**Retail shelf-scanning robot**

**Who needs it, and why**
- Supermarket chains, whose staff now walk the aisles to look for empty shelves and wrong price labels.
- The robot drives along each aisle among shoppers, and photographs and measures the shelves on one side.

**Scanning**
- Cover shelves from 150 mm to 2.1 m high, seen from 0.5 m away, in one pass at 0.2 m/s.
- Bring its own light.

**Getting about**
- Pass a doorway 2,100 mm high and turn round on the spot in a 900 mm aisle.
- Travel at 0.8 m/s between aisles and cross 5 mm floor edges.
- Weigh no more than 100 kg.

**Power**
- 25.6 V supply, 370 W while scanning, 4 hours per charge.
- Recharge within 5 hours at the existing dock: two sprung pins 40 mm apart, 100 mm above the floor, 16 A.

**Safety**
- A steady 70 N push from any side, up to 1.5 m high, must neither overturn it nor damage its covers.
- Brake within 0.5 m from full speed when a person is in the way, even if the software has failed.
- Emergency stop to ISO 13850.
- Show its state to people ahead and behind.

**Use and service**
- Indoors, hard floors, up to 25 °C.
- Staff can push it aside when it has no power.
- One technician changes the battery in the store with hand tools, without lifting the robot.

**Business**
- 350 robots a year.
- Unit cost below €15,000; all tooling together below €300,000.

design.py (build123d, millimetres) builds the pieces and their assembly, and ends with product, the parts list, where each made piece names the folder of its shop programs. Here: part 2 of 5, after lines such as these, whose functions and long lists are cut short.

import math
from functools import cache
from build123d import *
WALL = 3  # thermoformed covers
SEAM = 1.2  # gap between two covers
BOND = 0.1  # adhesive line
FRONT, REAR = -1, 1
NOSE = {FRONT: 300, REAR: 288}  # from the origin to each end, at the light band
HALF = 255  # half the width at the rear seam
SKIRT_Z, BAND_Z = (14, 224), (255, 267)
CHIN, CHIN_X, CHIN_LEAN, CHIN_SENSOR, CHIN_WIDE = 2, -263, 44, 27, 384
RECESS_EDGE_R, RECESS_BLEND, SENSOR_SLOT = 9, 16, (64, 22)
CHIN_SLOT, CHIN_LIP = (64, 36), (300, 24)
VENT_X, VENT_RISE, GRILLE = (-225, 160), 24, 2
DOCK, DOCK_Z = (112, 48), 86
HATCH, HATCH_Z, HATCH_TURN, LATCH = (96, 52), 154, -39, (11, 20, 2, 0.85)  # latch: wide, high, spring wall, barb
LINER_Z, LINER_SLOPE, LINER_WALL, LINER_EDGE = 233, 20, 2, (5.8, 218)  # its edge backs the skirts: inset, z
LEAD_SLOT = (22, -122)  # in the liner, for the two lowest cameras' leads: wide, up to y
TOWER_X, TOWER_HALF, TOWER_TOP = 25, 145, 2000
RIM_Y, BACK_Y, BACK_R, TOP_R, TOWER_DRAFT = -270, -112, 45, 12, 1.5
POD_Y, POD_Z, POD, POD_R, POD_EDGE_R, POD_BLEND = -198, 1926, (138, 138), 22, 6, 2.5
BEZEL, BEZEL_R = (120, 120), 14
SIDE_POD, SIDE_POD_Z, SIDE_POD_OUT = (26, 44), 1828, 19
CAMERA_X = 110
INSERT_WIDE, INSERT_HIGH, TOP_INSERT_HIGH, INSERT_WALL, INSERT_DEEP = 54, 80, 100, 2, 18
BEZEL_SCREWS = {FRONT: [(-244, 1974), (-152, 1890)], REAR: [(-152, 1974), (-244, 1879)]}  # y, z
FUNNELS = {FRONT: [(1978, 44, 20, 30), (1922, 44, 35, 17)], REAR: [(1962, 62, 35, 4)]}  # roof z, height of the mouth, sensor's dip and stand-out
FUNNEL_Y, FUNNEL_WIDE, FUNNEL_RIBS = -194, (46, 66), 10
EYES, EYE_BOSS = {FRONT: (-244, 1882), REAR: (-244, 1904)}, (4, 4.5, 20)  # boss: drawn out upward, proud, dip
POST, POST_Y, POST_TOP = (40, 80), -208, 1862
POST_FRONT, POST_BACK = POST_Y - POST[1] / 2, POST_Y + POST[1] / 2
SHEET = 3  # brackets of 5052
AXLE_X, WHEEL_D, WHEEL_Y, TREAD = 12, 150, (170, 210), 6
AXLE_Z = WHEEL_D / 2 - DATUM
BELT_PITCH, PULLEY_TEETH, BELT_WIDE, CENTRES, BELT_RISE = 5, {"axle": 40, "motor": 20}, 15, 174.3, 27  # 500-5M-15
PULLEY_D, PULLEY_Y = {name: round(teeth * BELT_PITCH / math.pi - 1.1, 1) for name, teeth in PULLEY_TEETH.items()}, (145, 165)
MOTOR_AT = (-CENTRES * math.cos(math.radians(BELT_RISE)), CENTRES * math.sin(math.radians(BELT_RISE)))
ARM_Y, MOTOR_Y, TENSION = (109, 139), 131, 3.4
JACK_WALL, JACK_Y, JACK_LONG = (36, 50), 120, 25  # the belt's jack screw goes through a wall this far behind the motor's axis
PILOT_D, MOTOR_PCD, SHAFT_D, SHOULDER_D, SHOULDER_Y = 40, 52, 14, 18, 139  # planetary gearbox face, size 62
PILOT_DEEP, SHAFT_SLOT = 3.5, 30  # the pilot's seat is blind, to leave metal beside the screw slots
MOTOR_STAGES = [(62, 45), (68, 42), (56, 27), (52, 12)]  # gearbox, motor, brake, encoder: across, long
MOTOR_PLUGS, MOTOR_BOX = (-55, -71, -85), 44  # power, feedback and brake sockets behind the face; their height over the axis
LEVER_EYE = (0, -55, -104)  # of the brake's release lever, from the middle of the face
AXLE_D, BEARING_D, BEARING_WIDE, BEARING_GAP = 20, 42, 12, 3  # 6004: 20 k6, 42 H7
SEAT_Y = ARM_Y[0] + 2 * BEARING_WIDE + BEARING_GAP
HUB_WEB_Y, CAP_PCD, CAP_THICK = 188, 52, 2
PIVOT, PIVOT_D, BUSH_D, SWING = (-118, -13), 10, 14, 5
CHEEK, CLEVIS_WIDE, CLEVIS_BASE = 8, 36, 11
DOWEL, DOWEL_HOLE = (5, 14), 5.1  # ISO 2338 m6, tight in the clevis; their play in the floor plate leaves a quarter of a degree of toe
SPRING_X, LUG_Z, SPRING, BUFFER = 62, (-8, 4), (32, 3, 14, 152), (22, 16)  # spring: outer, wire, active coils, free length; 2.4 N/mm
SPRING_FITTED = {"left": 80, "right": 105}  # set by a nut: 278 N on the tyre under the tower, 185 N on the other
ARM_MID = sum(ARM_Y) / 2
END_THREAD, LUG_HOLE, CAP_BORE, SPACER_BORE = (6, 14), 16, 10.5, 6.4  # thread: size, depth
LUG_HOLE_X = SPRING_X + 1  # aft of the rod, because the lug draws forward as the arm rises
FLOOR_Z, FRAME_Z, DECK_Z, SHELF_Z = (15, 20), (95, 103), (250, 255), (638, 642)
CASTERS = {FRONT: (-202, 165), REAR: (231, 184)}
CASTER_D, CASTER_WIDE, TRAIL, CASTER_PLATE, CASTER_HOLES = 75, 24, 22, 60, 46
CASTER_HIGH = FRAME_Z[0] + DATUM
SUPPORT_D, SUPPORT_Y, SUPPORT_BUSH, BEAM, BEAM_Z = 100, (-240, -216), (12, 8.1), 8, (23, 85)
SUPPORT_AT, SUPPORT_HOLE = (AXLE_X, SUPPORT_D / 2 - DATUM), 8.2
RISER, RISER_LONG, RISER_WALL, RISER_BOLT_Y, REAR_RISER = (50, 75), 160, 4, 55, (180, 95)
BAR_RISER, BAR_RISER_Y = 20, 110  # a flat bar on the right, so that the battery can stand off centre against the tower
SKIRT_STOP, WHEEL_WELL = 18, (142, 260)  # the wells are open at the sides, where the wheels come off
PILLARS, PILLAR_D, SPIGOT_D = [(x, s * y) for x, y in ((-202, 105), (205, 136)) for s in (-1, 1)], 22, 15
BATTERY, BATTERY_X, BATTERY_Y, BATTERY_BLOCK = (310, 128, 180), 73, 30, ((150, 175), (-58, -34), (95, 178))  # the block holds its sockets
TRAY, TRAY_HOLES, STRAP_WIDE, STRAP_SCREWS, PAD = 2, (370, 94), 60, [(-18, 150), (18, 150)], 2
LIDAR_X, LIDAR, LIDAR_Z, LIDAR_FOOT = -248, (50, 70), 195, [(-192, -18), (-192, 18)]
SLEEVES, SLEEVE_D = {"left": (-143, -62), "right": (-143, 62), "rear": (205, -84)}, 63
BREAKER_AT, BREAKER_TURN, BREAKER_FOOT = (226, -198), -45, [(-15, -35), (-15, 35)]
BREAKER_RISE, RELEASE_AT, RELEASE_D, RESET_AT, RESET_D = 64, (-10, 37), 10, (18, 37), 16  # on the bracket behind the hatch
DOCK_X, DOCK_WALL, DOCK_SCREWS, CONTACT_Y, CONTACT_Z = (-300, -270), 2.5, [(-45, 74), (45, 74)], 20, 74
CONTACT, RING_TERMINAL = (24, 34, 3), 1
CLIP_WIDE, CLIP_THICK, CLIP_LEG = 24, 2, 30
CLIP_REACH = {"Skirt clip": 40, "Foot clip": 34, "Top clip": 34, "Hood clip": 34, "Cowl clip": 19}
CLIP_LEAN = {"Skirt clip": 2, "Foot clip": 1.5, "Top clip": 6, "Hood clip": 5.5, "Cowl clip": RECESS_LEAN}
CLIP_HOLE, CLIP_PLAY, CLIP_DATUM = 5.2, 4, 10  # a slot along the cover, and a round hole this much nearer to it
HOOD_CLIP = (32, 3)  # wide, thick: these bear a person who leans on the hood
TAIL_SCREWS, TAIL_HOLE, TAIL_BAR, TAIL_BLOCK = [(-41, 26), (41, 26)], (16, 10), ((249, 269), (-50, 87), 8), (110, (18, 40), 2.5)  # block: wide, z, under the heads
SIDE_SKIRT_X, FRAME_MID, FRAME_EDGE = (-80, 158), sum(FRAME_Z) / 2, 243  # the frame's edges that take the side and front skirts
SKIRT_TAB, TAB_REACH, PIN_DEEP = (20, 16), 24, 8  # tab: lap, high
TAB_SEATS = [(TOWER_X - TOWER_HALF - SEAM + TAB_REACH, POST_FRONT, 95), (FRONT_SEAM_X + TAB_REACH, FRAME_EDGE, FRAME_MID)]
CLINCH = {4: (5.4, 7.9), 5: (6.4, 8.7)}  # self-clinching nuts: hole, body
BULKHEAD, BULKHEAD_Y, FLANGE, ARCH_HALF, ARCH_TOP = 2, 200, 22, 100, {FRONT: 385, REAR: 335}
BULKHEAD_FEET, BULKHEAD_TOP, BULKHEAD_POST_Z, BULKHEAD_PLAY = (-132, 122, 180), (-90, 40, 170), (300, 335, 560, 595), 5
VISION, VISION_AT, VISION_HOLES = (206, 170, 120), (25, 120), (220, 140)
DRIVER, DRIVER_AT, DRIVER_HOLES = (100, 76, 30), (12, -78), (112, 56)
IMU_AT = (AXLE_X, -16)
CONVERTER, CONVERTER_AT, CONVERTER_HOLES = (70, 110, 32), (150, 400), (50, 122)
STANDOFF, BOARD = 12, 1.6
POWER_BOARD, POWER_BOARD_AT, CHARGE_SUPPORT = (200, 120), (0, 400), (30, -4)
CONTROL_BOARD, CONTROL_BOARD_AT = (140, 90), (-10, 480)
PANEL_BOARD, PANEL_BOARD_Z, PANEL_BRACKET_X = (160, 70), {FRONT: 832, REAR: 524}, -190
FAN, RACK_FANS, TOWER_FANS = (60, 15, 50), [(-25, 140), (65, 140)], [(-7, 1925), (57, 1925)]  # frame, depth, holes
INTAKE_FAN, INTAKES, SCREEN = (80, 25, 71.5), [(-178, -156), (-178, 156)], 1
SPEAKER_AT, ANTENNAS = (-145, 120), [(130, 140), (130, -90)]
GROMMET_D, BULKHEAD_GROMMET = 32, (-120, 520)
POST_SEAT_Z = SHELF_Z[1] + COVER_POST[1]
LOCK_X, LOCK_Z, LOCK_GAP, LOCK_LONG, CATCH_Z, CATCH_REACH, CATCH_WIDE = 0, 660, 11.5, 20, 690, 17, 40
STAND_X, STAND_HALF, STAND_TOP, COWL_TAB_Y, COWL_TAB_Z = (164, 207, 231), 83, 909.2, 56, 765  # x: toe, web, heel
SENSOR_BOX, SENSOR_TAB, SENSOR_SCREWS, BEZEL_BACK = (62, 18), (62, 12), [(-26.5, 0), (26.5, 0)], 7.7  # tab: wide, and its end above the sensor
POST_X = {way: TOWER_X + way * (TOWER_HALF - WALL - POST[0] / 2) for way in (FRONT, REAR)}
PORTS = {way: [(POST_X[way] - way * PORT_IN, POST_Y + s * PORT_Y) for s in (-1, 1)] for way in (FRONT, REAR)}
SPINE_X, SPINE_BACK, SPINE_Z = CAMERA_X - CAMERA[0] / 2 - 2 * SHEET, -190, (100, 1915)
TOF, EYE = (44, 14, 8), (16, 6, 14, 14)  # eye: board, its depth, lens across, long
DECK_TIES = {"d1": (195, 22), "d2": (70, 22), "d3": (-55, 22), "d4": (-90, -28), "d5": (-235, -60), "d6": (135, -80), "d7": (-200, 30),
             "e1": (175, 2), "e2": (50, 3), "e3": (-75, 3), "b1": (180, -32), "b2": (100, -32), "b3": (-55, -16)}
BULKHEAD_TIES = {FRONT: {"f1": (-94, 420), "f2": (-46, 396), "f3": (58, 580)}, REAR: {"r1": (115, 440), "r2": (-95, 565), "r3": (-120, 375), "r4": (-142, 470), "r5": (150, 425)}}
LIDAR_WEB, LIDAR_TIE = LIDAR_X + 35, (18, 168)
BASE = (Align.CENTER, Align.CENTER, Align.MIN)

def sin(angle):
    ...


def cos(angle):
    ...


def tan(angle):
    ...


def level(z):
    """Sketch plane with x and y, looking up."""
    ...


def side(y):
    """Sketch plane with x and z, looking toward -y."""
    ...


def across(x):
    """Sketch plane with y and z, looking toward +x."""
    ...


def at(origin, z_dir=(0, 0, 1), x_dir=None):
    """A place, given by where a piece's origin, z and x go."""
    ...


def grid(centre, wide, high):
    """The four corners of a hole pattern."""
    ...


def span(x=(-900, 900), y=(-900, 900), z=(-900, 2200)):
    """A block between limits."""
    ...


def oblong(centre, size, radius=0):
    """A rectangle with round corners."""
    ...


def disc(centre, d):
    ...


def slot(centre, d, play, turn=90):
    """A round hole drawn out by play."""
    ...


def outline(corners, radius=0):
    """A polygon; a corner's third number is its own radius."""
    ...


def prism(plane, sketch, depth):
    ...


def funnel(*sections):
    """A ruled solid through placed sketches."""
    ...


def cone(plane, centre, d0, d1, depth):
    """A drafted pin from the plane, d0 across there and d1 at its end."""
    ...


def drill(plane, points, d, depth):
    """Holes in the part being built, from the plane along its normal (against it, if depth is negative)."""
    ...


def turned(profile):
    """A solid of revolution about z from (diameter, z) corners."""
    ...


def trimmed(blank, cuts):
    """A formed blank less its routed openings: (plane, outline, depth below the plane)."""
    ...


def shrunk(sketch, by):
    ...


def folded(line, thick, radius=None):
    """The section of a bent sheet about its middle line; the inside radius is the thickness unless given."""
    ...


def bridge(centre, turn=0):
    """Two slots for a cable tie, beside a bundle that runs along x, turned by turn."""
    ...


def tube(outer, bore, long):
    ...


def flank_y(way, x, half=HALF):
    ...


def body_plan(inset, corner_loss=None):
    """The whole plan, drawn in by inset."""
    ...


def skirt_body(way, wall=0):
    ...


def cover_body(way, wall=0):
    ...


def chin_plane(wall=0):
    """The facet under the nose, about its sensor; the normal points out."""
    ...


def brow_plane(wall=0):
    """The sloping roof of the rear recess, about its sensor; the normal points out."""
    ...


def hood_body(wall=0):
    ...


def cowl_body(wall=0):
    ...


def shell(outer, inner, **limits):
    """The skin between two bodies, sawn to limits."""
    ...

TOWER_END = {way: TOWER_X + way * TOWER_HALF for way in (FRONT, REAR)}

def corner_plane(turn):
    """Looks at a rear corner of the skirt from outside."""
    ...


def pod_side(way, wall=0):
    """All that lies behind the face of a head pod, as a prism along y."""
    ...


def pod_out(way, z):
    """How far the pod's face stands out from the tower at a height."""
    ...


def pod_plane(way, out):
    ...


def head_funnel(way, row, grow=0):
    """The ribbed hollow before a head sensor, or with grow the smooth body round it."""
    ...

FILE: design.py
def eye_seat(way):
    """Where the small camera lies against the back of its ring."""
    y, z = EYES[way]
    return (TOWER_END[way] + way * (pod_out(way, z) - 7.5), y, z)


def bezel_hollows(way, grow=0):
    """The funnels and screw wells of a head bezel."""
    return ([head_funnel(way, row, grow) for row in FUNNELS[way]]
            + [cone(pod_plane(way, INSERT_WALL - grow), p, 7 + 2 * grow, 9 + 2 * grow, way * 58) for p in BEZEL_SCREWS[way]])


def head_bezel(way):
    ring = across(eye_seat(way)[0])
    edge = lambda out, gap: pod_plane(way, out) * oblong((POD_Y, POD_Z), [s - 2 * gap for s in BEZEL], BEZEL_R - gap)
    (y, z), (long, proud, dip) = EYES[way], EYE_BOSS
    boss = funnel(*(ring.offset(way * out) * slot((y, z + long / 2), 20.4 - out / 20, long) for out in (0, 20)))
    brow = Plane(origin=(TOWER_END[way] + way * (pod_out(way, z) + proud), y, z), z_dir=(way * cos(dip), 0, -sin(dip)))
    with BuildPart() as bezel:
        add(funnel(edge(-12, 0.1), edge(60, 1.1)))
        add(pod_side(way), mode=Mode.INTERSECT)
        add(pod_side(way, 2.4).cut(*bezel_hollows(way, INSERT_WALL)), mode=Mode.SUBTRACT)
        add(boss.split(brow, Keep.BOTTOM) - pod_side(way, 1.2))
        add(cone(ring, EYES[way], 19.4, 20, way * 13) & pod_side(way, 1))
        add([*bezel_hollows(way), cone(ring, EYES[way], EYE[2] + 0.4, EYE[2] + 2, way * 20)], mode=Mode.SUBTRACT)
        for roof_z, _, _, out in FUNNELS[way]:
            add(prism(pod_plane(way, out - 10), oblong((FUNNEL_Y, roof_z - 7.5), (26, 7), 2), way * 16), mode=Mode.SUBTRACT)
        drill(pod_plane(way, 0), BEZEL_SCREWS[way], 3.6, way * 3)
    return bezel.part


def make_front_head_bezel():
    return head_bezel(FRONT)


def make_rear_head_bezel():
    return head_bezel(REAR)


def sensor_bezel(mask, z):
    """Holds a sensor on the frame, clear of the cover that it looks through. z = 0 is the cover's inner face; the mask at z blacks out the opening."""
    with BuildPart() as bezel:
        extrude(level(-BEZEL_BACK) * oblong((0, 0), SENSOR_BOX, 3), amount=BEZEL_BACK + INSERT_WALL)
        extrude(level(z) * mask, amount=INSERT_WALL)
        extrude(level(0.5) * oblong((0, 0), [s + 0.5 for s in TOF[:2]], 2), amount=-BEZEL_BACK - 0.5, mode=Mode.SUBTRACT)
        extrude(oblong((0, 0), (28, 9), 2), amount=WALL, mode=Mode.SUBTRACT)
        drill(level(-BEZEL_BACK), SENSOR_SCREWS, 1.8, 6.5)
    return bezel.part


def make_chin_bezel():
    low, top = 2 - CHIN_SENSOR, CHIN_SLOT[1] / 2 - 1
    return sensor_bezel(oblong((0, (low + top) / 2), (SENSOR_BOX[0], top - low), 3), 0)


def make_brow_bezel():
    return sensor_bezel(oblong((0, 0), (SENSOR_SLOT[0] + 8, SENSOR_SLOT[1] + 6), 4), -1 - INSERT_WALL)


BODY_BEZELS = [chin_plane(CHIN + BOND).location, brow_plane(WALL + BOND).location]


def dock_cup(wall=0, past=0):
    size = lambda less: [s - 1.6 - 2 * (wall + less) for s in DOCK]
    return funnel(across(DOCK_X[0] - past) * oblong((0, DOCK_Z), size(0), 6.5 - wall), across(DOCK_X[1] - wall) * oblong((0, DOCK_Z), size(1), 5.5 - wall))


RISER_FACE = CASTERS[FRONT][0] - RISER[0] / 2


def make_dock_block():
    """The black mouth in the front skirt, which carries the charging contacts."""
    reach, wall = DOCK_X[1] - RISER_FACE, DOCK_WALL
    with BuildPart() as block:
        add(dock_cup())
        add([cone(across(RISER_FACE), p, 12.4, 13.6, reach - 1) for p in DOCK_SCREWS])  # legs
        add(dock_cup(wall, 1), mode=Mode.SUBTRACT)
        add([cone(across(RISER_FACE - wall), p, 8.2, 9.2, reach - 0.5) for p in DOCK_SCREWS], mode=Mode.SUBTRACT)
        drill(across(RISER_FACE), DOCK_SCREWS + [(s * CONTACT_Y, CONTACT_Z) for s in (-1, 1)], 4.5, reach - wall - 1)
    return block.part


def side_eye_plane(behind=0):
    foot = SIDE_POD_Z - SIDE_POD[1] / 2
    return Plane(origin=(TOWER_X, BACK_Y + SIDE_POD_OUT / 2, foot + SIDE_POD_OUT / 2), x_dir=(1, 0, 0), z_dir=(0, 1, -1)).offset(-behind)


def make_side_camera_pod():
    """A wedge on the tower's back, for the camera that looks down to the right."""
    foot, top = SIDE_POD_Z - SIDE_POD[1] / 2, SIDE_POD_Z + SIDE_POD[1] / 2
    wedge = outline([(BACK_Y - 12, foot), (BACK_Y, foot), (BACK_Y + SIDE_POD_OUT, foot + SIDE_POD_OUT, 3), (BACK_Y, top), (BACK_Y - 12, top)])
    with BuildPart() as pod:
        extrude(across(TOWER_X) * wedge, amount=SIDE_POD[0] / 2, both=True)
        add(prism(side(BACK_Y - 5), oblong((TOWER_X, SIDE_POD_Z), [s - 2 * BOND for s in SIDE_POD], 2.4), -40), mode=Mode.INTERSECT)
        extrude(across(TOWER_X) * shrunk(wedge, 2), amount=SIDE_POD[0] / 2 - 2, both=True, mode=Mode.SUBTRACT)
        drill(side_eye_plane(), [(0, 0)], EYE[2] + 0.6, -2.1)
    return pod.part


def make_service_hatch():
    """The door over the breaker, with a U-spring latch at each end."""
    plane = corner_plane(HATCH_TURN)
    wide, high, spring, barb = LATCH

    def depth(wall, u, rise):
        sight = Axis(plane.from_local_coords((u, HATCH_Z + rise, 0)), -plane.z_dir)
        return min((p - sight.position).length for p, _ in skirt_body(REAR, wall).find_intersection_points(sight))

    with BuildPart() as hatch:
        add(prism(plane, oblong((0, HATCH_Z), [s - 0.8 for s in HATCH], 6.6), -70))
        add(skirt_body(REAR), mode=Mode.INTERSECT)
        add(skirt_body(REAR, WALL), mode=Mode.SUBTRACT)
        for s in (-1, 1):
            edge = HATCH[0] / 2 - 0.05
            root, face, inside = edge - wide, depth(0, s * edge, -high / 2) - 0.3, depth(WALL, s * (edge + barb), high / 2) + 0.4
            seat, deep = depth(WALL, s * (root - spring), -high / 2) - 0.4, inside + 14
            latch = [(root - spring, seat), (root, seat), (root, deep, 2), (edge - spring, deep, 2), (edge - spring, face - 1), (edge + 1.2, face - 1),
                     (edge + 1.2, face), (edge, face), (edge, inside), (edge + barb, inside), (edge, inside + 3), (edge, deep + spring, 3),
                     (root - spring, deep + spring, 3)]
            add(prism(plane, oblong((s * (root + 10), HATCH_Z), (20, high + 1.2)), -70), mode=Mode.SUBTRACT)
            flat = Plane(origin=plane.from_local_coords((0, HATCH_Z, 0)), x_dir=plane.x_dir, z_dir=(0, 0, 1))
            extrude(flat * outline([(s * c[0], *c[1:]) for c in latch]), amount=high / 2, both=True)
    return hatch.part


def liner_body(wall=0):
    ring = lambda z: level(z) * body_plan(LINER_EDGE[0] + (z - LINER_EDGE[1]) * tan(LINER_SLOPE) + wall / cos(LINER_SLOPE))
    with BuildPart() as body:
        add(funnel(ring(LINER_EDGE[1] - 12), ring(LINER_Z - wall)))
        fillet(body.faces().sort_by(Axis.Z)[-1].edges(), 5 - wall)
    return body.part


def gap_liner():
    """The floor of the lidar's slot. It runs on between the tower's posts, and so roofs both wheels and belts."""
    top = level(LINER_Z + 1)
    x0, x1, back, spine = TOWER_END[FRONT] - SEAM, TOWER_END[REAR] + SEAM, POST_BACK + 2, SPINE_X - 3.5
    inner, (left, right) = x0 + POST[0] + 6, (CAMERA_X + s * LEAD_SLOT[0] / 2 for s in (-1, 1))
    cuts = {"front post notch": (top, outline([(x0, -280), (x0, back), (inner, back), (inner, -280)], 4), 20),
            "rear post notch": (top, outline([(spine, -280), (spine, SPINE_BACK + 4), (left, SPINE_BACK + 4), (left, LEAD_SLOT[1]), (right, LEAD_SLOT[1]), (right, back),
                                              (x1, back), (x1, -280)], 4), 20),
            "lidar opening": (top, oblong((LIDAR_X, 0), (LIDAR[0] + 4, LIDAR[0] + 4), 4), 5)}
    cuts |= {f"pillar hole {k + 1}": (top, disc(p, SPIGOT_D + 1), 5) for k, p in enumerate(PILLARS)}
    cuts |= {f"sleeve hole {k + 1}": (top, disc(p, SLEEVE_D + 1), 5) for k, p in enumerate(SLEEVES.values())}
    return shell(liner_body(), liner_body(LINER_WALL), z=(LINER_EDGE[1], 300)), cuts


def make_gap_liner():
    return trimmed(*gap_liner())


def make_vent_grille():
    """The slotted strip behind the crescent on the right; y is up from the hood seam."""
    with BuildPart() as grille:
        extrude(outline([(-145, -24), (145, -24), (145, 18), (0, 32, 300), (-145, 18)], 3), amount=GRILLE)
        with BuildSketch():
            with Locations((55, 10)):
                with GridLocations(9, 0, 12, 1):
                    SlotOverall(19, 5, rotation=90)
        extrude(amount=GRILLE, mode=Mode.SUBTRACT)
    return grille.part


# ================================================================ drive unit; z runs outward along the axle from the robot's middle
def on_circle(pcd, angles, centre=(0, 0)):
    return [(centre[0] + pcd / 2 * cos(a), centre[1] + pcd / 2 * sin(a)) for a in angles]


MOTOR_SCREWS = on_circle(MOTOR_PCD, (45, 135, 225, 315))
CAP_SCREWS = on_circle(CAP_PCD, (90, 210, 330))
FLOOR_BELOW = FLOOR_Z[1] - AXLE_Z
TRAVEL = LUG_Z[0] - FLOOR_BELOW - BUFFER[1]
CLEVIS_Y = (ARM_Y[0] - 2.2 - CHEEK, ARM_Y[1] + 2.2 + CHEEK)
CLEVIS_SCREWS, CLEVIS_DOWELS = [(0, ARM_MID + s * 11) for s in (-1, 1)], [(s * 12, ARM_MID) for s in (-1, 1)]  # from under the pivot
AXLE_KEY, MOTOR_KEY = (6, 36, (PULLEY_Y[0] + HUB_WEB_Y) / 2), (5, 16, sum(PULLEY_Y) / 2)  # DIN 6885 A: wide, long, middle


def arm_outline():
    tail, heel, (mx, my) = SPRING_X + 17, PIVOT[0] - 13, MOTOR_AT
    return outline([(tail, LUG_Z[0], 3), (34, LUG_Z[0], 7), (24, -27, 12), (-20, -27, 30), (-40, -18, 30), (-90, -18, 20), (-104, -26, 20), (heel, -26, 12),
                    (heel, 22, 12), (mx - 34, my - 20, 20), (mx - 34, my + 33, 24), (mx + JACK_WALL[1], my + 33, 6), (mx + JACK_WALL[1], 33, 30), (24, 33, 24),
                    (34, LUG_Z[1], 7), (tail, LUG_Z[1], 3)])


def arm_slot(centre, wide):
    """A hole drawn out in line with the jack screw, for tensioning the belt."""
    return slot((MOTOR_AT[0] + centre[0], MOTOR_AT[1] + centre[1]), wide, TENSION, 0)


def arm_recess():
    corners = [(JACK_WALL[0], 46, 9), (JACK_WALL[0], -15, 20), (4, -66, 9), (-46, -36, 9), (-46, 46, 9)]
    return outline([(MOTOR_AT[0] + x, MOTOR_AT[1] + y, r) for x, y, r in corners])


def arm_window():
    return oblong((-66, 7), (52, 26), 10)


def make_swing_arm():
    inner, thick = level(ARM_Y[0]), ARM_Y[1] - ARM_Y[0]
    with BuildPart() as arm:
        extrude(inner * arm_outline(), amount=thick)
        extrude(inner * arm_recess(), amount=MOTOR_Y - ARM_Y[0], mode=Mode.SUBTRACT)
        extrude(inner * arm_slot((0, 0), PILOT_D + 0.1), amount=MOTOR_Y + PILOT_DEEP - ARM_Y[0], mode=Mode.SUBTRACT)
        for opening in [arm_window(), arm_slot((0, 0), SHAFT_SLOT), *(arm_slot(p, 5.5) for p in MOTOR_SCREWS)]:
            extrude(inner * opening, amount=thick, mode=Mode.SUBTRACT)
        drill(inner, [(0, 0)], BEARING_D, SEAT_Y - ARM_Y[0])
        drill(inner, [(0, 0)], BEARING_D - 5, thick)
        drill(inner, [PIVOT], BUSH_D, thick)
        add([cone(inner, c, d + 1, d, 0.5) for c, d in (((0, 0), BEARING_D), (PIVOT, BUSH_D))], mode=Mode.SUBTRACT)
        drill(inner, CAP_SCREWS, 3.3, 13)
        drill(inner, CAP_SCREWS, 4, 10)
        drill(side(LUG_Z[1]), [(LUG_HOLE_X, ARM_MID)], LUG_HOLE, LUG_Z[1] - LUG_Z[0])
        drill(across(MOTOR_AT[0] + JACK_WALL[0]), [(MOTOR_AT[1], JACK_Y)], 5, JACK_WALL[1] - JACK_WALL[0])
    return arm.part


def make_mirrored_swing_arm():
    with BuildPart() as arm:
        add(make_swing_arm())
        mirror(about=Plane.YZ, mode=Mode.REPLACE)
    return arm.part


def make_clevis():
    """Two dowels in its foot set the wheel's toe; x = 0 at the pivot."""
    eye, top = (0, PIVOT[1]), PIVOT[1] + 13
    with BuildPart() as clevis:
        extrude(level(CLEVIS_Y[0]) * oblong((0, (FLOOR_BELOW + top) / 2), (CLEVIS_WIDE, top - FLOOR_BELOW)), amount=CLEVIS_Y[1] - CLEVIS_Y[0])
        add(span(y=(FLOOR_BELOW + CLEVIS_BASE, 50), z=(CLEVIS_Y[0] + CHEEK, CLEVIS_Y[1] - CHEEK)), mode=Mode.SUBTRACT)
        drill(level(0), [eye], PIVOT_D, 200)
        add(cone(level(CLEVIS_Y[1]), eye, PIVOT_D + 1, PIVOT_D, -0.5), mode=Mode.SUBTRACT)
        drill(side(FLOOR_BELOW), CLEVIS_SCREWS, 6, -CLEVIS_BASE)
        drill(side(FLOOR_BELOW), CLEVIS_DOWELS, DOWEL[0], -CLEVIS_BASE)
    return clevis.part


CLIP_GROOVE = (8, 1.1)  # DIN 6799 8
PIN_D = PIVOT_D - 0.03
PIN_LINE = [(PIN_D - 1, CLEVIS_Y[0] - 4), (PIN_D, CLEVIS_Y[0] - 3.5), (PIN_D, CLEVIS_Y[1]), (15, CLEVIS_Y[1]), (15, CLEVIS_Y[1] + 3)]
GROOVE_Y = CLEVIS_Y[0] - 0.2 - CLIP_GROOVE[1]


def solid_of(line):
    return turned([(0, line[0][1]), *line, (0, line[-1][1])])


def tapped_end(z, way, size=END_THREAD):
    """A tapped hole in the end of the turned part being built."""
    d, deep = size
    drill(level(z), [(0, 0)], d, way * deep)
    drill(level(z), [(0, 0)], {4: 3.3, 6: 5}[d], way * (deep + 3))


def make_pivot_pin():
    with BuildPart() as pin:
        add(solid_of(PIN_LINE))
        add(Pos(0, 0, GROOVE_Y) * tube(12, *CLIP_GROOVE), mode=Mode.SUBTRACT)
    return pin.part


AXLE_Y, COLLAR_D, SEAT_D, SLIP_D = (ARM_Y[0] + 0.5, HUB_WEB_Y - 0.5), 25, AXLE_D + 0.01, AXLE_D - 0.03
AXLE_LINE = [(AXLE_D - 1.6, AXLE_Y[0]), (SEAT_D, AXLE_Y[0] + 0.8), (SEAT_D, SEAT_Y), (COLLAR_D, SEAT_Y), (COLLAR_D, PULLEY_Y[0]),
             (SLIP_D, PULLEY_Y[0]), (SLIP_D, AXLE_Y[1] - 0.8), (SLIP_D - 1.6, AXLE_Y[1])]


def key_outline(key):
    with BuildSketch() as sketch:
        with Locations((0, key[2])):
            SlotOverall(key[1], key[0], rotation=90)
    return sketch.sketch


KEY_FLOOR = AXLE_D / 2 - 3.5


def make_axle():
    with BuildPart() as axle:
        add(solid_of(AXLE_LINE))
        add(prism(across(KEY_FLOOR), key_outline(AXLE_KEY), 6), mode=Mode.SUBTRACT)
        tapped_end(AXLE_Y[0], 1)
        tapped_end(AXLE_Y[1], -1)
    return axle.part


RIM_D, DISH_D, BOSS_D, KEYWAY = WHEEL_D - 2 * TREAD, 124, 44, (6.04, 12.8)
HUB_HOLES, HUB_HOLE_D = on_circle(84, range(30, 390, 60)), 24


def make_wheel_hub():
    with BuildPart() as hub:
        add(turned([(AXLE_D + 1, PULLEY_Y[1]), (BOSS_D, PULLEY_Y[1]), (BOSS_D, WHEEL_Y[0]), (RIM_D, WHEEL_Y[0]), (RIM_D, WHEEL_Y[1]),
                    (DISH_D, WHEEL_Y[1]), (DISH_D, HUB_WEB_Y), (AXLE_D, HUB_WEB_Y), (AXLE_D, PULLEY_Y[1] + 0.5)]))
        add(span((0, KEYWAY[1]), (-KEYWAY[0] / 2, KEYWAY[0] / 2)), mode=Mode.SUBTRACT)
        drill(level(WHEEL_Y[0]), HUB_HOLES, HUB_HOLE_D, HUB_WEB_Y - WHEEL_Y[0])
    return hub.part


def make_tyre():
    with BuildPart() as tyre:
        add(tube(WHEEL_D, RIM_D, WHEEL_Y[1] - WHEEL_Y[0]))
        fillet([e for e in tyre.edges().filter_by(GeomType.CIRCLE) if e.radius > RIM_D / 2 + 1], 3)
    return tyre.part


def make_bearing_cap():
    with BuildPart() as cap:
        extrude(outline(on_circle(100, (90, 210, 330)), 18), amount=CAP_THICK)
        drill(level(0), [(0, 0)], BEARING_D - 5, CAP_THICK)
        drill(level(0), CAP_SCREWS, 4.5, CAP_THICK)
    return cap.part


INNER_SPACER, OUTER_SPACER = (COLLAR_D, AXLE_D + 0.2, BEARING_GAP), (BEARING_D - 0.2, BEARING_D - 5, BEARING_GAP)


def make_inner_spacer():
    return tube(*INNER_SPACER)


def make_outer_spacer():
    return tube(*OUTER_SPACER)


ROD_D, ROD_LONG, ROD_THREAD, ROD_TIP = 10, 190, 120, 0.5  # M10
BUMP_RISE = LUG_Z[1] + TRAVEL + BUFFER[1] - FLOOR_BELOW
CAP_RISE = {name: LUG_Z[1] + fitted - FLOOR_BELOW for name, fitted in SPRING_FITTED.items()}
SPIGOT, CAP_FLANGE = 25, 5
SPRING_CAP_LINE = [(22, 0), (24, 1), (24, SPIGOT), (34, SPIGOT), (34, SPIGOT + CAP_FLANGE)]


def make_spring_rod():
    """Two lock nuts run on its thread: the lower carries the bump buffer, the upper sets the spring."""
    with BuildPart() as rod:
        add(solid_of([(ROD_D - 2 * ROD_TIP, 0), (ROD_D, ROD_TIP), (ROD_D, ROD_LONG - ROD_TIP), (ROD_D - 2 * ROD_TIP, ROD_LONG)]))
        tapped_end(0, 1)
    return rod.part


def make_spring_cap():
    with BuildPart() as cap:
        add(solid_of(SPRING_CAP_LINE))
        drill(level(0), [(0, 0)], CAP_BORE, SPIGOT + CAP_FLANGE)
    return cap.part


def make_gearmotor():
    """Gearbox, motor, brake and encoder behind the face z = 0, with the socket box on top and the brake's release lever below."""
    line, z, (_, eye, lever) = [(SHOULDER_D + 0.1, -20), (SHOULDER_D + 0.1, 3), (PILOT_D, 3), (PILOT_D, 0)], 0, LEVER_EYE
    for d, long in MOTOR_STAGES:
        line += [(d, z), (d, z - long + 1), (d - 2, z - long)]
        z -= long
    with BuildPart() as motor:
        add(turned([(0, -20), *line, (0, z)]))
        add(span((-12, 12), (0, MOTOR_BOX), (MOTOR_PLUGS[0] + 10, MOTOR_PLUGS[-1] - 8)))
        extrude(level(lever) * (slot((0, eye / 2), 14, -eye) - disc((0, eye), 5.5)), amount=1.5, both=True)
        drill(level(0), MOTOR_SCREWS, 5, -12)
    return motor.part


def make_gearmotor_shaft():
    end = PULLEY_Y[1] - 0.5
    with BuildPart() as shaft:
        add(solid_of([(SHOULDER_D, MOTOR_Y - 19.95), (SHOULDER_D, SHOULDER_Y), (SHAFT_D, SHOULDER_Y), (SHAFT_D, end - 0.5), (SHAFT_D - 1, end)]))
        add(prism(across(SHAFT_D / 2 - 3), key_outline(MOTOR_KEY), MOTOR_KEY[0]))
        drill(level(end), [(0, 0)], 5, -13)
    return shaft.part


def pulley(tips, bore, key, flange, hub=()):
    # A 5M pulley, drawn over its tips without teeth
    y0, y1 = PULLEY_Y
    rim = [*hub, (flange, y0), (flange, y0 + 1.5), (tips, y0 + 1.5), (tips, y1 - 1.5), (flange, y1 - 1.5), (flange, y1)]
    with BuildPart() as wheel:
        add(turned([(bore, rim[0][1]), *rim, (bore, y1)]))
        add(span((0, bore / 2 + key / 2 - 0.2), (-key / 2 - 0.02, key / 2 + 0.02)), mode=Mode.SUBTRACT)
    return wheel.part


def make_axle_pulley():
    return pulley(PULLEY_D["axle"], AXLE_D, AXLE_KEY[0], 58)


def make_motor_pulley():
    """The end screw clamps its hub against the shaft's shoulder."""
    return pulley(PULLEY_D["motor"], SHAFT_D + 0.02, MOTOR_KEY[0], 36, [(24, SHOULDER_Y), (24, PULLEY_Y[0])])


def belt_loop(over):
    """Round both pulleys, the motor's lying along y."""
    big, small = (PULLEY_D[name] / 2 + over for name in ("axle", "motor"))
    lean = math.degrees(math.asin((big - small) / CENTRES))
    low, high = ([(s * r * cos(lean), y + r * sin(lean)) for s in (-1, 1)] for r, y in ((big, 0), (small, CENTRES)))
    with BuildSketch() as loop:
        with BuildLine():
            ThreePointArc(low[0], (0, -big), low[1])
            ThreePointArc(high[0], (0, CENTRES + small), high[1])
            for ends in zip(low, high):
                Line(*ends)
        make_face()
    return loop.sketch


def make_belt():
    # The belt's back without its teeth
    return prism(level((sum(PULLEY_Y) - BELT_WIDE) / 2), belt_loop(1.7) - belt_loop(0), BELT_WIDE)


def make_axle_key():
    return prism(across(KEY_FLOOR), key_outline(AXLE_KEY), AXLE_KEY[0])


def make_pivot_bush():
    return turned([(PIVOT_D + 0.02, -2), (18, -2), (18, 0), (BUSH_D + 0.04, 0), (BUSH_D + 0.04, 10), (PIVOT_D + 0.02, 10)])


def make_e_clip():
    with BuildPart() as clip:
        add(tube(16, CLIP_GROOVE[0], 1))
        add(span((-3.3, 3.3), (-10, 0)), mode=Mode.SUBTRACT)
    return clip.part


# ---------------------------------------------------------------- casters, about the swivel axis at the floor
def make_caster_plate():
    with BuildPart() as plate:
        extrude(level(CASTER_HIGH) * oblong((0, 0), (CASTER_PLATE, CASTER_PLATE), 6), amount=-3)
        add(solid_of([(12, CASTER_HIGH - 16), (12, CASTER_HIGH - 10), (44, CASTER_HIGH - 10), (44, CASTER_HIGH - 2)]))
        drill(level(CASTER_HIGH), grid((0, 0), CASTER_HOLES, CASTER_HOLES), 6.6, -3)
    return plate.part


def make_caster_fork():
    top, hub, half = CASTER_HIGH - 10.05, (TRAIL, CASTER_D / 2), CASTER_WIDE / 2 + 1
    with BuildPart() as fork:
        extrude(side(0) * outline([(-17, top - 4), (-13, top - 24, 10), (hub[0] - 6, hub[1] - 9, 7), (hub[0] + 10, hub[1] - 9, 7), (25, top - 12, 6), (17, top - 4)]), amount=half + 2.5, both=True)
        add(span(y=(-half, half), z=(0, top - 10)), mode=Mode.SUBTRACT)
        add(solid_of([(40, top - 10), (46, top - 7), (46, top)]))
        extrude(side(0) * disc(hub, 8), amount=half + 3, both=True)
        for s in (-1, 1):
            with BuildSketch(side(s * (half + 2.5))):
                with Locations(hub):
                    RegularPolygon(7, 6)
            extrude(amount=-s * 2)
        drill(level(top), [(0, 0)], 12.1, -6.1)
    return fork.part


def make_caster_wheel():
    half = CASTER_WIDE / 2
    with BuildPart() as wheel:
        half_section = [(4.05, half + 0.8), (9, half + 0.8), (9, half - 4), (23, half - 4), (23, half), (CASTER_D / 2, half, 5)]
        revolve(Plane.XZ * outline(half_section + [(c[0], -c[1], *c[2:]) for c in half_section[::-1]]), Axis.Z)
    return wheel.part


SUPPORT_WIDE = SUPPORT_Y[1] - SUPPORT_Y[0]
SUPPORT_SPACER = (20, SUPPORT_HOLE, SUPPORT_Y[0] - POST_FRONT)


def make_support_wheel():
    rim = SUPPORT_D / 2
    half_section = [(SUPPORT_BUSH[0] / 2 + 0.05, 0.5), (15, 0.5), (15, 7), (rim - 14, 7), (rim - 14, 0), (rim, 0, 5)]
    with BuildPart() as wheel:
        revolve(Plane.XZ * outline(half_section + [(c[0], SUPPORT_WIDE - c[1], *c[2:]) for c in half_section[::-1]]), Axis.Z)
    return wheel.part


def make_support_spacer():
    return tube(*SUPPORT_SPACER)


# ================================================================ places on the covers' inner faces
def on_skin(body, origin, heading, reach):
    """Where a level line from origin leaves a body, taken at the tightest of three heights, and the outward normal in plan."""
    hits = [max(body.find_intersection_points(Axis(Vector(origin) + (0, 0, rise), heading)), key=lambda hit: hit[0].dot(Vector(heading))) for rise, _ in reach]
    normal = Vector(hits[1][1].X, hits[1][1].Y, 0).normalized()
    spots = [Vector(p.X, p.Y, origin[2]) + normal * (back - BOND) for (p, _), (_, back) in zip(hits, reach)]
    return min(spots, key=normal.dot), normal

@cache
def clip_places(kind):
    """Each clip's place, by the cover that it is bonded to."""
    front, rear, right, left = (-1, 0, 0), (1, 0, 0), (0, 1, 0), (0, -1, 0)
    z, up = {"Skirt clip": (FRAME_Z[1], 1), "Foot clip": (BAND_Z[1] + 3, 1), "Top clip": (SHELF_Z[1], -1), "Hood clip": (POST_SEAT_Z, 1), "Cowl clip": (COWL_TAB_Z, -1)}[kind]
    body, word, behind = (skirt_body, "skirt", 138) if kind == "Skirt clip" else (cover_body, "cover", 100)
    spots = {f"Front {word}": [(body(FRONT, WALL), (0, y, z), front) for y in (-100, 100)],
             f"Rear {word}": [(body(REAR, WALL), (200, y, z), rear) for y in (-behind, behind)]}
    if word == "cover":
        spots["Side cover"] = [(body(FRONT, WALL), (x, 0, z), right) for x in (-200, 135)]
    if kind == "Foot clip":
        spots["Rear cowl"] = [(cowl_body(WALL), (200, y, POST_SEAT_Z), rear) for y in (-130, 130)]
    if kind == "Cowl clip":
        spots = {"Rear cowl": [(cowl_body(WALL), (200, s * COWL_TAB_Y, z), rear) for s in (-1, 1)]}
    if kind == "Hood clip":
        spots = {"Hood": [(hood_body(WALL), (x, 0, z), way) for x, way in ((-172, left), (-172, right), (108, right))]}
    reach = [(up * rise, up * rise * tan(CLIP_LEAN[kind])) for rise in (4, 17, CLIP_LEG)]
    places = {cover: [at(p, (0, 0, 1), n) for p, n in (on_skin(*spot, reach) for spot in rows)] for cover, rows in spots.items()}
    if word == "skirt":  # the side skirt's stand on edge, against two edges of the frame that face aft
        lean = CLIP_LEAN[kind]
        z, edges = FRAME_MID + (CLIP_REACH[kind] - CLIP_DATUM) * sin(lean), [(s * CLIP_WIDE / 2, (s * CLIP_WIDE / 2 + 4) * tan(lean)) for s in (-1, 0, 1)]
        places["Side skirt"] = [at((x + CLIP_THICK, on_skin(body(FRONT, WALL), (x, 0, z), right, edges)[0].Y, z), front, (0, cos(lean), sin(lean))) for x in SIDE_SKIRT_X]
    return places


def side_skirt_fixings():
    """Where the side skirt's pin and its screw enter the frame."""
    return [at((place * Pos(CLIP_DATUM - CLIP_REACH["Skirt clip"], 0, CLIP_THICK)).position, (1, 0, 0)) for place in clip_places("Skirt clip")["Side skirt"]]


@cache
def catch_place():
    point, normal = on_skin(hood_body(WALL), (LOCK_X, 0, CATCH_Z), (0, 1, 0), [(rise, rise * tan(CLIP_LEAN["Hood clip"])) for rise in (4, 17, CLIP_LEG)])
    return at(point, (0, 0, 1), normal)


def on_lock(inward):
    """A place on the axis of the hood's locking screw, inward from the catch's hanging leg; z points out."""
    return catch_place() * at((-CATCH_REACH - inward, 0, LOCK_Z - CATCH_Z), (1, 0, 0))


def hood_posts():
    """Three under the hood's clips, and one for its lock."""
    lock = on_lock(LOCK_GAP).position
    return clip_holes("Hood clip") + [(lock.X, lock.Y)]


def clip_holes(kind, *covers):
    """Where the fixings stand: in the clips' slots, but for the hood's first, whose round hole places it."""
    rows = {cover: row for cover, row in clip_places(kind).items() if cover in covers or not covers and cover != "Rear cowl"}
    spots = [(place * Pos(CLIP_DATUM * (k == 0 and cover == "Hood") - CLIP_REACH[kind], 0, 0)).position for cover, row in rows.items() for k, place in enumerate(row)]
    return [(round(p.X, 1), round(p.Y, 1)) for p in spots]


def clip_leg(lean, thick, up=1):
    """The middle line of a clip's bonded leg, which leans with the cover at x = 0."""
    return [(-thick / 2 / cos(lean) - z * tan(lean), z) for z in (thick / 2, up * CLIP_LEG)]


def cover_clip(kind, up=1, wide=CLIP_WIDE, thick=CLIP_THICK, datum=True):
    """An angle bonded inside a cover, on a fixture that copies the frame's fixings."""
    with BuildPart() as clip:
        extrude(side(0) * folded([(-CLIP_REACH[kind] - 8, thick / 2), *clip_leg(CLIP_LEAN[kind], thick, up)], thick), amount=wide / 2, both=True)
        fillet(clip.edges().filter_by(Axis.Z).group_by(Axis.X)[0], 4)
        extrude(slot((-CLIP_REACH[kind], 0), CLIP_HOLE, CLIP_PLAY), amount=thick, mode=Mode.SUBTRACT)
        if datum:
            drill(level(0), [(CLIP_DATUM - CLIP_REACH[kind], 0)], CLIP_HOLE, thick)
    return clip.part


def make_skirt_clip():
    return cover_clip("Skirt clip")


def make_foot_clip():
    return cover_clip("Foot clip")


def make_top_clip():
    return cover_clip("Top clip", -1)


def make_hood_clip():
    return cover_clip("Hood clip", 1, *HOOD_CLIP)


def make_cowl_clip():
    return cover_clip("Cowl clip", -1, datum=False)


def make_hood_catch():
    """Hangs behind the vent grille. Its set screw, turned through a slot of the grille, enters the neck of a post and locks the hood."""
    leg, eye = CLIP_THICK / 2 - CATCH_REACH, LOCK_Z - CATCH_Z
    with BuildPart() as catch:
        extrude(side(0) * folded([(leg, eye - 9), (leg, CLIP_THICK / 2), *clip_leg(CLIP_LEAN["Hood clip"], CLIP_THICK)], CLIP_THICK), amount=CATCH_WIDE / 2, both=True)
        drill(across(-CATCH_REACH), [(0, eye)], CLINCH[4][0], CLIP_THICK)
    return catch.part


def skirt_tab(x, y, z):
    """Bonded inside an end of the front skirt, it reaches aft to its screw."""
    (lap, high), end, hand = SKIRT_TAB, x - TAB_REACH, math.copysign(1, y)
    with BuildPart() as tab:
        add(span((end - lap, end), (y, y + hand * 20), (z - high / 2, z + high / 2)))
        add(skirt_body(FRONT, WALL + BOND), mode=Mode.INTERSECT)
        add(prism(side(y), oblong((x - TAB_REACH / 2, z), (TAB_REACH + high, high), 3) - slot((x, z), 4.5, 2, 0), -hand * CLIP_THICK))
    return tab.part


def make_left_skirt_tab():
    return skirt_tab(*TAB_SEATS[0])


def make_right_skirt_tab():
    return skirt_tab(*TAB_SEATS[1])


def make_tail_block():
    """Bonded inside the rear skirt's tucked-in edge, it gives the two screws a square seat."""
    (wide, z, seat), face = TAIL_BLOCK, TAIL_BAR[0][1]
    with BuildPart() as boss:
        add(span((face, 400), (-wide / 2, wide / 2), z))
        add(skirt_body(REAR, WALL + BOND), mode=Mode.INTERSECT)
        drill(across(face), TAIL_SCREWS, 5, seat)
        drill(across(face + seat), TAIL_SCREWS, 9.5, 20)
    return boss.part


# ================================================================ chassis
def both_sides(points, aft=0):
    """Where points of a drive unit lie in plan, on the left and on the right."""
    return [(AXLE_X + aft + x, s * y) for s in (-1, 1) for x, y in points]


CASTER_AXES = [(x, s * y) for x, y in CASTERS.values() for s in (-1, 1)]
CASTER_SCREWS = [p for axis in CASTER_AXES for p in grid(axis, CASTER_HOLES, CASTER_HOLES)]
RISER_BOLTS = ([(CASTERS[FRONT][0], s * RISER_BOLT_Y) for s in (-1, 1)]
               + [(REAR_RISER[0] + way * RISER_BOLT_Y, y) for y in (-REAR_RISER[1], BAR_RISER_Y) for way in (FRONT, REAR)])
TRAY_STUDS, TRAY_SCREWS = ([(BATTERY_X + way * TRAY_HOLES[0] / 2, BATTERY_Y + s * TRAY_HOLES[1] / 2) for s in (-1, 1)] for way in (FRONT, REAR))
STRAP_X = BATTERY[0] / 2 + 3 + 2 * TRAY
BREAKER = Pos(*BREAKER_AT, FRAME_Z[1]) * Rot(0, 0, BREAKER_TURN)
BREAKER_SCREWS = [tuple((BREAKER * Pos(*p)).position)[:2] for p in BREAKER_FOOT]
POST_OUT = {way: TOWER_END[way] - way * WALL for way in (FRONT, REAR)}
FLANGE_X = {way: POST_OUT[way] - way * (FLANGE - 8) for way in (FRONT, REAR)}


def make_floor_plate():
    """Unbroken between the wheels, so that it bears both clevises; its edges back the skirts against a kick."""
    nose, tail, thick = SKIRT_STOP + 2 - NOSE[FRONT], NOSE[REAR] - SKIRT_STOP - 2, FLOOR_Z[1] - FLOOR_Z[0]
    x0, x1, front, tongue, heel = POST_OUT[FRONT], POST_OUT[REAR], -138, RISER_LONG / 2 + 4, BAR_RISER_Y + BAR_RISER / 2
    edge = lambda x, hand=1: (x, hand * round(flank_y(FRONT, x, HALF - SKIRT_STOP), 1))
    with BuildPart() as plate:
        with BuildSketch():
            add(outline([(nose, -tongue), (front, -tongue), edge(front, -1), (x0 + 1, edge(front, -1)[1], 2), (x0 + 1, POST_FRONT, 2), (x1, POST_FRONT, 2), (x1, -heel),
                         (tail, -heel), (tail, heel), (x1, heel), edge(x1), edge(138), (138, 196), (-106, 196), edge(-106), edge(front), (front, tongue), (nose, tongue)], 6))
            add([oblong(centre, (WHEEL_D + 6, WHEEL_WELL[1] - WHEEL_WELL[0]), 8) for centre in both_sides([(0, sum(WHEEL_WELL) / 2)])], mode=Mode.SUBTRACT)
        extrude(amount=thick, dir=(0, 0, 1))
        drill(level(0), RISER_BOLTS + PORTS[FRONT] + PORTS[REAR], 9, thick)
        drill(level(0), both_sides(CLEVIS_SCREWS, PIVOT[0]) + both_sides([(SPRING_X, ARM_MID)]), 6.6, thick)
        drill(level(0), both_sides(CLEVIS_DOWELS, PIVOT[0]), DOWEL_HOLE, thick)
        drill(level(0), TRAY_STUDS + TRAY_SCREWS, 5, thick)
    return plate.part


def make_riser():
    middle = (0, RISER[1] / 2)
    with BuildPart() as riser:
        extrude(side(0) * oblong(middle, RISER, 2 * RISER_WALL), amount=RISER_LONG / 2, both=True)
        extrude(side(0) * oblong(middle, [s - 2 * RISER_WALL for s in RISER], RISER_WALL), amount=RISER_LONG / 2, both=True, mode=Mode.SUBTRACT)
        drill(level(0), [(0, -RISER_BOLT_Y), (0, RISER_BOLT_Y)], 9, RISER[1])
        drill(across(-RISER[0] / 2), [(y, z - FLOOR_Z[1]) for y, z in DOCK_SCREWS], 4, RISER_WALL)
    return riser.part


def make_bar_riser():
    with BuildPart() as riser:
        Box(BAR_RISER, RISER_LONG, RISER[1], align=BASE)
        drill(level(0), [(0, -RISER_BOLT_Y), (0, RISER_BOLT_Y)], 9, RISER[1])
    return riser.part


RISER_SLEEVE = (15, 9, RISER[1] - 2 * RISER_WALL - 0.5)  # it slides into the tightest tube, whose walls the bolt draws onto it


def make_riser_sleeve():
    """Takes a bolt's clamping force across the hollow riser."""
    return tube(*RISER_SLEEVE)


def frame_plate(corners):
    """A plate on a riser, with the holes of all that stands on it or hangs under it."""
    thick, edge = FRAME_Z[1] - FRAME_Z[0], outline(corners, 5)
    with BuildPart() as frame:
        extrude(edge, amount=thick)
        for points, d in ((RISER_BOLTS, 8), (CASTER_SCREWS, 6), (PILLARS, 6.6), (LIDAR_FOOT + BREAKER_SCREWS, 4), (clip_holes("Skirt clip", "Rear skirt"), DOWEL[0])):
            if within := [p for p in points if edge.face().is_inside(p)]:
                drill(level(0), within, d, thick)
    return frame.part


def edge_tap(place):
    """A blind M4 hole in the part being built, against the place's z."""
    drill(Plane(place), [(0, 0)], 4, -10)
    drill(Plane(place), [(0, 0)], 3.3, -12)


def make_caster_frame():
    (x0, x1), tail = (CASTERS[FRONT][0] + s * 33 for s in (-1, 1)), SIDE_SKIRT_X[0]
    lug = lambda y: [(x0, y - 14), (-270, y - 14), (-270, y + 14), (x0, y + 14)]
    with BuildPart() as frame:
        add(frame_plate([(x1, -199), (x0, -199), *lug(-100), *lug(100), (x0, FRAME_EDGE, 16), (tail, FRAME_EDGE), (tail, 196), (x1, 196)]))
        edge_tap(Pos(0, 0, -FRAME_Z[0]) * at(TAB_SEATS[1], (0, 1, 0)))
        drill(Plane(Pos(0, 0, -FRAME_Z[0]) * side_skirt_fixings()[0]), [(0, 0)], DOWEL[0], -PIN_DEEP - 2)
    return frame.part


OUTRIGGER_X = (REAR_RISER[0] - 72, CASTERS[REAR][0] + 33)


def make_left_outrigger():
    """Each outrigger carries a rear caster and a pillar; the battery slides out between the two."""
    (nose, tail), (x, y) = OUTRIGGER_X, REAR_RISER
    return frame_plate([(x - 30, -y - 23), (nose, -y - 23), (nose, 23 - y), (tail, 23 - y), (tail, -210), (252, -222), (178, -222), (178, -146)])


def make_right_outrigger():
    (nose, tail), inner, edge = OUTRIGGER_X, BAR_RISER_Y - BAR_RISER / 2, SIDE_SKIRT_X[1]
    with BuildPart() as outrigger:
        add(frame_plate([(nose, inner), (tail, inner), (tail, 210), (254, 218), (194, 218), (178, 204), (edge, 204), (edge, 251), (edge - 30, 251), (edge - 30, 146), (nose, 126)]))
        edge_tap(Pos(0, 0, -FRAME_Z[0]) * side_skirt_fixings()[1])
    return outrigger.part


PILLAR_LONG = LINER_Z - LINER_WALL - FRAME_Z[1]
SPACER_LINE = [(SPIGOT_D - 0.6, 0), (SPIGOT_D, 0.3), (SPIGOT_D, LINER_WALL + 0.1), (20, LINER_WALL + 0.1), (20, DECK_Z[0] - LINER_Z + LINER_WALL)]


def make_deck_pillar():
    with BuildPart() as pillar:
        Cylinder(PILLAR_D / 2, PILLAR_LONG, align=BASE)
        tapped_end(0, 1)
        tapped_end(PILLAR_LONG, -1)
    return pillar.part


def make_slot_spacer():
    with BuildPart() as spacer:
        add(solid_of(SPACER_LINE))
        drill(level(0), [(0, 0)], SPACER_BORE, 30)
    return spacer.part


SLEEVE = (SLEEVE_D, SLEEVE_D - 4, DECK_Z[1] - LINER_Z + 6)


def make_cable_sleeve():
    return tube(*SLEEVE)


STUD_LINE, STUD_BORE = [(8, 0), (8, TRAY + 0.3), (16, TRAY + 0.3), (16, TRAY + 2.5)], 5.3


def make_tray_stud():
    with BuildPart() as stud:
        add(solid_of(STUD_LINE))
        drill(level(0), [(0, 0)], STUD_BORE, 10)
    return stud.part


def make_battery_tray():
    """A drawer on the floor plate: its forks slide under two studs in front, and two screws hold it behind."""
    half, wall, top = BATTERY[1] / 2 + 1.5 * TRAY, STRAP_X - 1.5 * TRAY, STRAP_SCREWS[0][1] + TRAY + 10
    holes, gap = grid((0, 0), *TRAY_HOLES), STUD_LINE[0][0] / 2 + 0.3
    with BuildPart() as tray:
        extrude(across(0) * folded([(-half, 18), (-half, TRAY / 2), (half, TRAY / 2), (half, 18)], TRAY), amount=120, both=True)
        extrude(oblong((0, 0), (TRAY_HOLES[0] + 20, TRAY_HOLES[1] + 28), 4), amount=TRAY)
        for s in (-1, 1):
            extrude(oblong((s * (wall + 24), 0), (60, STRAP_WIDE + 6), 1), amount=TRAY, mode=Mode.SUBTRACT)
        extrude(side(0) * folded([(-wall, top), (-wall, TRAY / 2), (wall, TRAY / 2), (wall, top)], TRAY), amount=STRAP_WIDE / 2, both=True)
        for x, y in holes[:2]:
            fork = [(x - 11, y - gap - 4), (x - 4, y - gap), (x + gap, y - gap, 4), (x + gap, y + gap, 4), (x - 4, y + gap), (x - 11, y + gap + 4)]
            extrude(outline(fork), amount=TRAY, mode=Mode.SUBTRACT)
        drill(level(0), holes[2:], 5.5, TRAY)
        drill(across(-STRAP_X), [(y, z + TRAY) for y, z in STRAP_SCREWS], CLINCH[4][0], 2 * STRAP_X)
    return tray.part


def make_tail_bar():
    """Clamps the drawer's tail, and takes the rear skirt's screws."""
    (x0, x1), (y0, y1), thick = TAIL_BAR
    with BuildPart() as bar:
        add(span((x0, x1), (y0, y1), (0, thick)))
        drill(level(0), TRAY_SCREWS, 5.5, thick)
        drill(across(x0), [(y, z - FLOOR_Z[1] - TRAY) for y, z in TAIL_SCREWS], 4, x1 - x0)
    return bar.part


def make_battery_strap():
    """Its rear end is bent into a finger hook, to draw the battery out by."""
    wall, low, top = STRAP_X - TRAY / 2, STRAP_SCREWS[0][1] - 14, BATTERY[2] + PAD + TRAY / 2
    line = [(-wall, low), (-wall, top), (wall, top), (wall, low), (wall + 22, low), (wall + 22, low - 18)]
    with BuildPart() as strap:
        extrude(side(0) * folded(line, TRAY), amount=STRAP_WIDE / 2, both=True)
        drill(across(-STRAP_X), STRAP_SCREWS, 5, 2 * STRAP_X)
    return strap.part


LIDAR_SCREWS = [(LIDAR_X, -20), (LIDAR_X, 20)]


def make_lidar_bracket():
    top, foot, web = LIDAR_Z - SHEET / 2, FRAME_Z[1] + SHEET / 2, LIDAR_WEB
    with BuildPart() as bracket:
        extrude(side(0) * folded([(LIDAR_X - 25, top), (web, top), (web, foot), (web + 32, foot)], SHEET), amount=30, both=True)
        drill(level(LIDAR_Z), LIDAR_SCREWS, 3.4, -SHEET)
        drill(level(FRAME_Z[1]), LIDAR_FOOT, 4.5, SHEET)
        extrude(across(web) * bridge(LIDAR_TIE, 90), amount=SHEET / 2, both=True, mode=Mode.SUBTRACT)
    return bracket.part


def make_breaker_bracket():
    """The service panel behind the hatch: breaker, brake release and reset button."""
    with BuildPart() as bracket:
        extrude(side(0) * folded([(-24, SHEET / 2), (-SHEET / 2, SHEET / 2), (-SHEET / 2, BREAKER_RISE + 14)], SHEET), amount=42, both=True)
        add(prism(across(0), oblong((0, BREAKER_RISE), (25, 15), 1.5), -SHEET), mode=Mode.SUBTRACT)
        drill(across(0), [(-19, BREAKER_RISE), (19, BREAKER_RISE)], 3.4, -SHEET)
        drill(across(0), [RELEASE_AT], RELEASE_D + 0.3, -SHEET)
        drill(across(0), [RESET_AT], RESET_D + 0.3, -SHEET)
        drill(level(0), BREAKER_FOOT, 4.5, SHEET)
    return bracket.part


def make_charging_contact():
    """A fixed pad for the dock's sprung pin; y is up from its stud, and the mouth's floor keeps it from turning."""
    wide, high, thick = CONTACT
    with BuildPart() as pad:
        extrude(oblong((0, high / 2 - 7), (wide, high), 2), amount=thick)
        drill(level(0), [(0, 0)], 4, thick)
    return pad.part


def make_deck():
    thick = DECK_Z[1] - DECK_Z[0]
    with BuildPart() as deck:
        with BuildSketch():
            add(body_plan(2))
            add([oblong((TOWER_X, POST_BACK - 58), (2 * TOWER_HALF + 1, 120), 2), oblong((CAMERA_X - 15, POST_BACK), (70, 88), 10)], mode=Mode.SUBTRACT)
            add([bridge(p) for p in DECK_TIES.values()], mode=Mode.SUBTRACT)
        extrude(amount=thick, dir=(0, 0, 1))
        drill(level(0), [(LIDAR_X, 0)], LIDAR[0], thick)
        drill(level(0), SLEEVES.values(), SLEEVE_D + 2 * BOND, thick)
        drill(level(0), PILLARS, 6.6, thick)
        drill(level(0), [(x, y) for x in FLANGE_X.values() for y in BULKHEAD_FEET] + grid(VISION_AT, *VISION_HOLES), 5, thick)
        drill(level(0), INTAKES, INTAKE_FAN[0] - 4, thick)
        drill(level(0), grid(DRIVER_AT, *DRIVER_HOLES) + clip_holes("Foot clip") + fan_screws(INTAKES, INTAKE_FAN), 4, thick)
        drill(level(0), [(IMU_AT[0] + s * 18, IMU_AT[1]) for s in (-1, 1)], 3, thick)
    return deck.part


# ================================================================ rack
def board_holes(size, centre=(0, 0)):
    """Four corner holes, two more half way along a deep board, and one beside the charge socket."""
    middle = [(centre[0] - 16, centre[1] + s * (size[1] / 2 - 22)) for s in (-1, 1)] if size[1] > 80 else []
    return grid(centre, size[0] - 10, size[1] - 10) + middle + [CHARGE_SUPPORT] * (size == POWER_BOARD)


def on_bulkhead(way, centre, out=STANDOFF - BULKHEAD):
    return at((POST_OUT[way] + way * out, *centre), (way, 0, 0), (0, way, 0))


BOARDS = {"power": (POWER_BOARD, on_bulkhead(REAR, POWER_BOARD_AT)), "rear panel": (PANEL_BOARD, on_bulkhead(REAR, (0, PANEL_BOARD_Z[REAR]))),
          "control": (CONTROL_BOARD, on_bulkhead(FRONT, CONTROL_BOARD_AT)),
          "front panel": (PANEL_BOARD, at((PANEL_BRACKET_X - STANDOFF + BULKHEAD, 0, PANEL_BOARD_Z[FRONT]), (-1, 0, 0), (0, 1, 0)))}


def board_spots(name, z=0):
    size, place = BOARDS[name]
    return [place * Pos(x, y, z) for x, y in board_holes(size)]


def standoff_holes(*names):
    return [(p.position.Y, p.position.Z) for name in names for p in board_spots(name)]


def bulkhead(way):
    """A wall of the rack, which braces a tower post against the deck; slots at both take up the chassis' scatter."""
    t, face = BULKHEAD, across(POST_OUT[way])
    web, lip, low, top, edge = POST_OUT[way] - way * t / 2, POST_OUT[way] - way * FLANGE, DECK_Z[1], SHELF_Z[0], POST_BACK + 2 * t
    with BuildPart() as wall:
        add(prism(face, outline([(edge, low + 2 * t), (-ARCH_HALF, low + 2 * t), (-ARCH_HALF, ARCH_TOP[way], 25), (ARCH_HALF, ARCH_TOP[way], 25), (ARCH_HALF, low + 2 * t),
                                 (BULKHEAD_Y, low + 2 * t), (BULKHEAD_Y, top - 2 * t), (edge, top - 2 * t)]), -way * t))
        for y0, y1, z, up in ((edge + 8, -ARCH_HALF, low, 1), (ARCH_HALF, BULKHEAD_Y, low, 1), (-112, BULKHEAD_Y, top, -1)):
            add(prism(side(y1), folded([(lip, z + up * t / 2), (web, z + up * t / 2), (web, z + up * 10)], t), y1 - y0))
        for z0, z1 in (BULKHEAD_POST_Z[:2], BULKHEAD_POST_Z[2:]):
            add(prism(level(z0 - 14), folded([(POST_OUT[way] - way * 34, POST_BACK + t / 2), (web, POST_BACK + t / 2), (web, POST_BACK + 10)], t), z1 - z0 + 28))
        add([prism(level(low), slot((FLANGE_X[way], y), 5.8, BULKHEAD_PLAY), t) for y in BULKHEAD_FEET], mode=Mode.SUBTRACT)
        drill(level(top), [(FLANGE_X[way], y) for y in BULKHEAD_TOP], CLINCH[5][0], -t)
        add([prism(side(POST_BACK), slot((POST_X[way], z), 6, BULKHEAD_PLAY), -t) for z in BULKHEAD_POST_Z], mode=Mode.SUBTRACT)
        drill(face, [BULKHEAD_GROMMET], GROMMET_D, -way * t)
        drill(face, standoff_holes(*(["control"] if way == FRONT else ["power", "rear panel"])), 4.2, -way * t)
        if way == FRONT:
            drill(face, grid(CONVERTER_AT, *CONVERTER_HOLES), CLINCH[5][0], t)
        add([prism(face, bridge(p, 90), -way * t) for p in BULKHEAD_TIES[way].values()], mode=Mode.SUBTRACT)
    return wall.part


def make_front_bulkhead():
    return bulkhead(FRONT)


def make_rear_bulkhead():
    return bulkhead(REAR)


SPEAKER_SCREWS = [(SPEAKER_AT[0], SPEAKER_AT[1] + s * 31) for s in (-1, 1)]


def fan_screws(centres, size=FAN):
    return [p for centre in centres for p in grid(centre, size[2], size[2])[::3]]
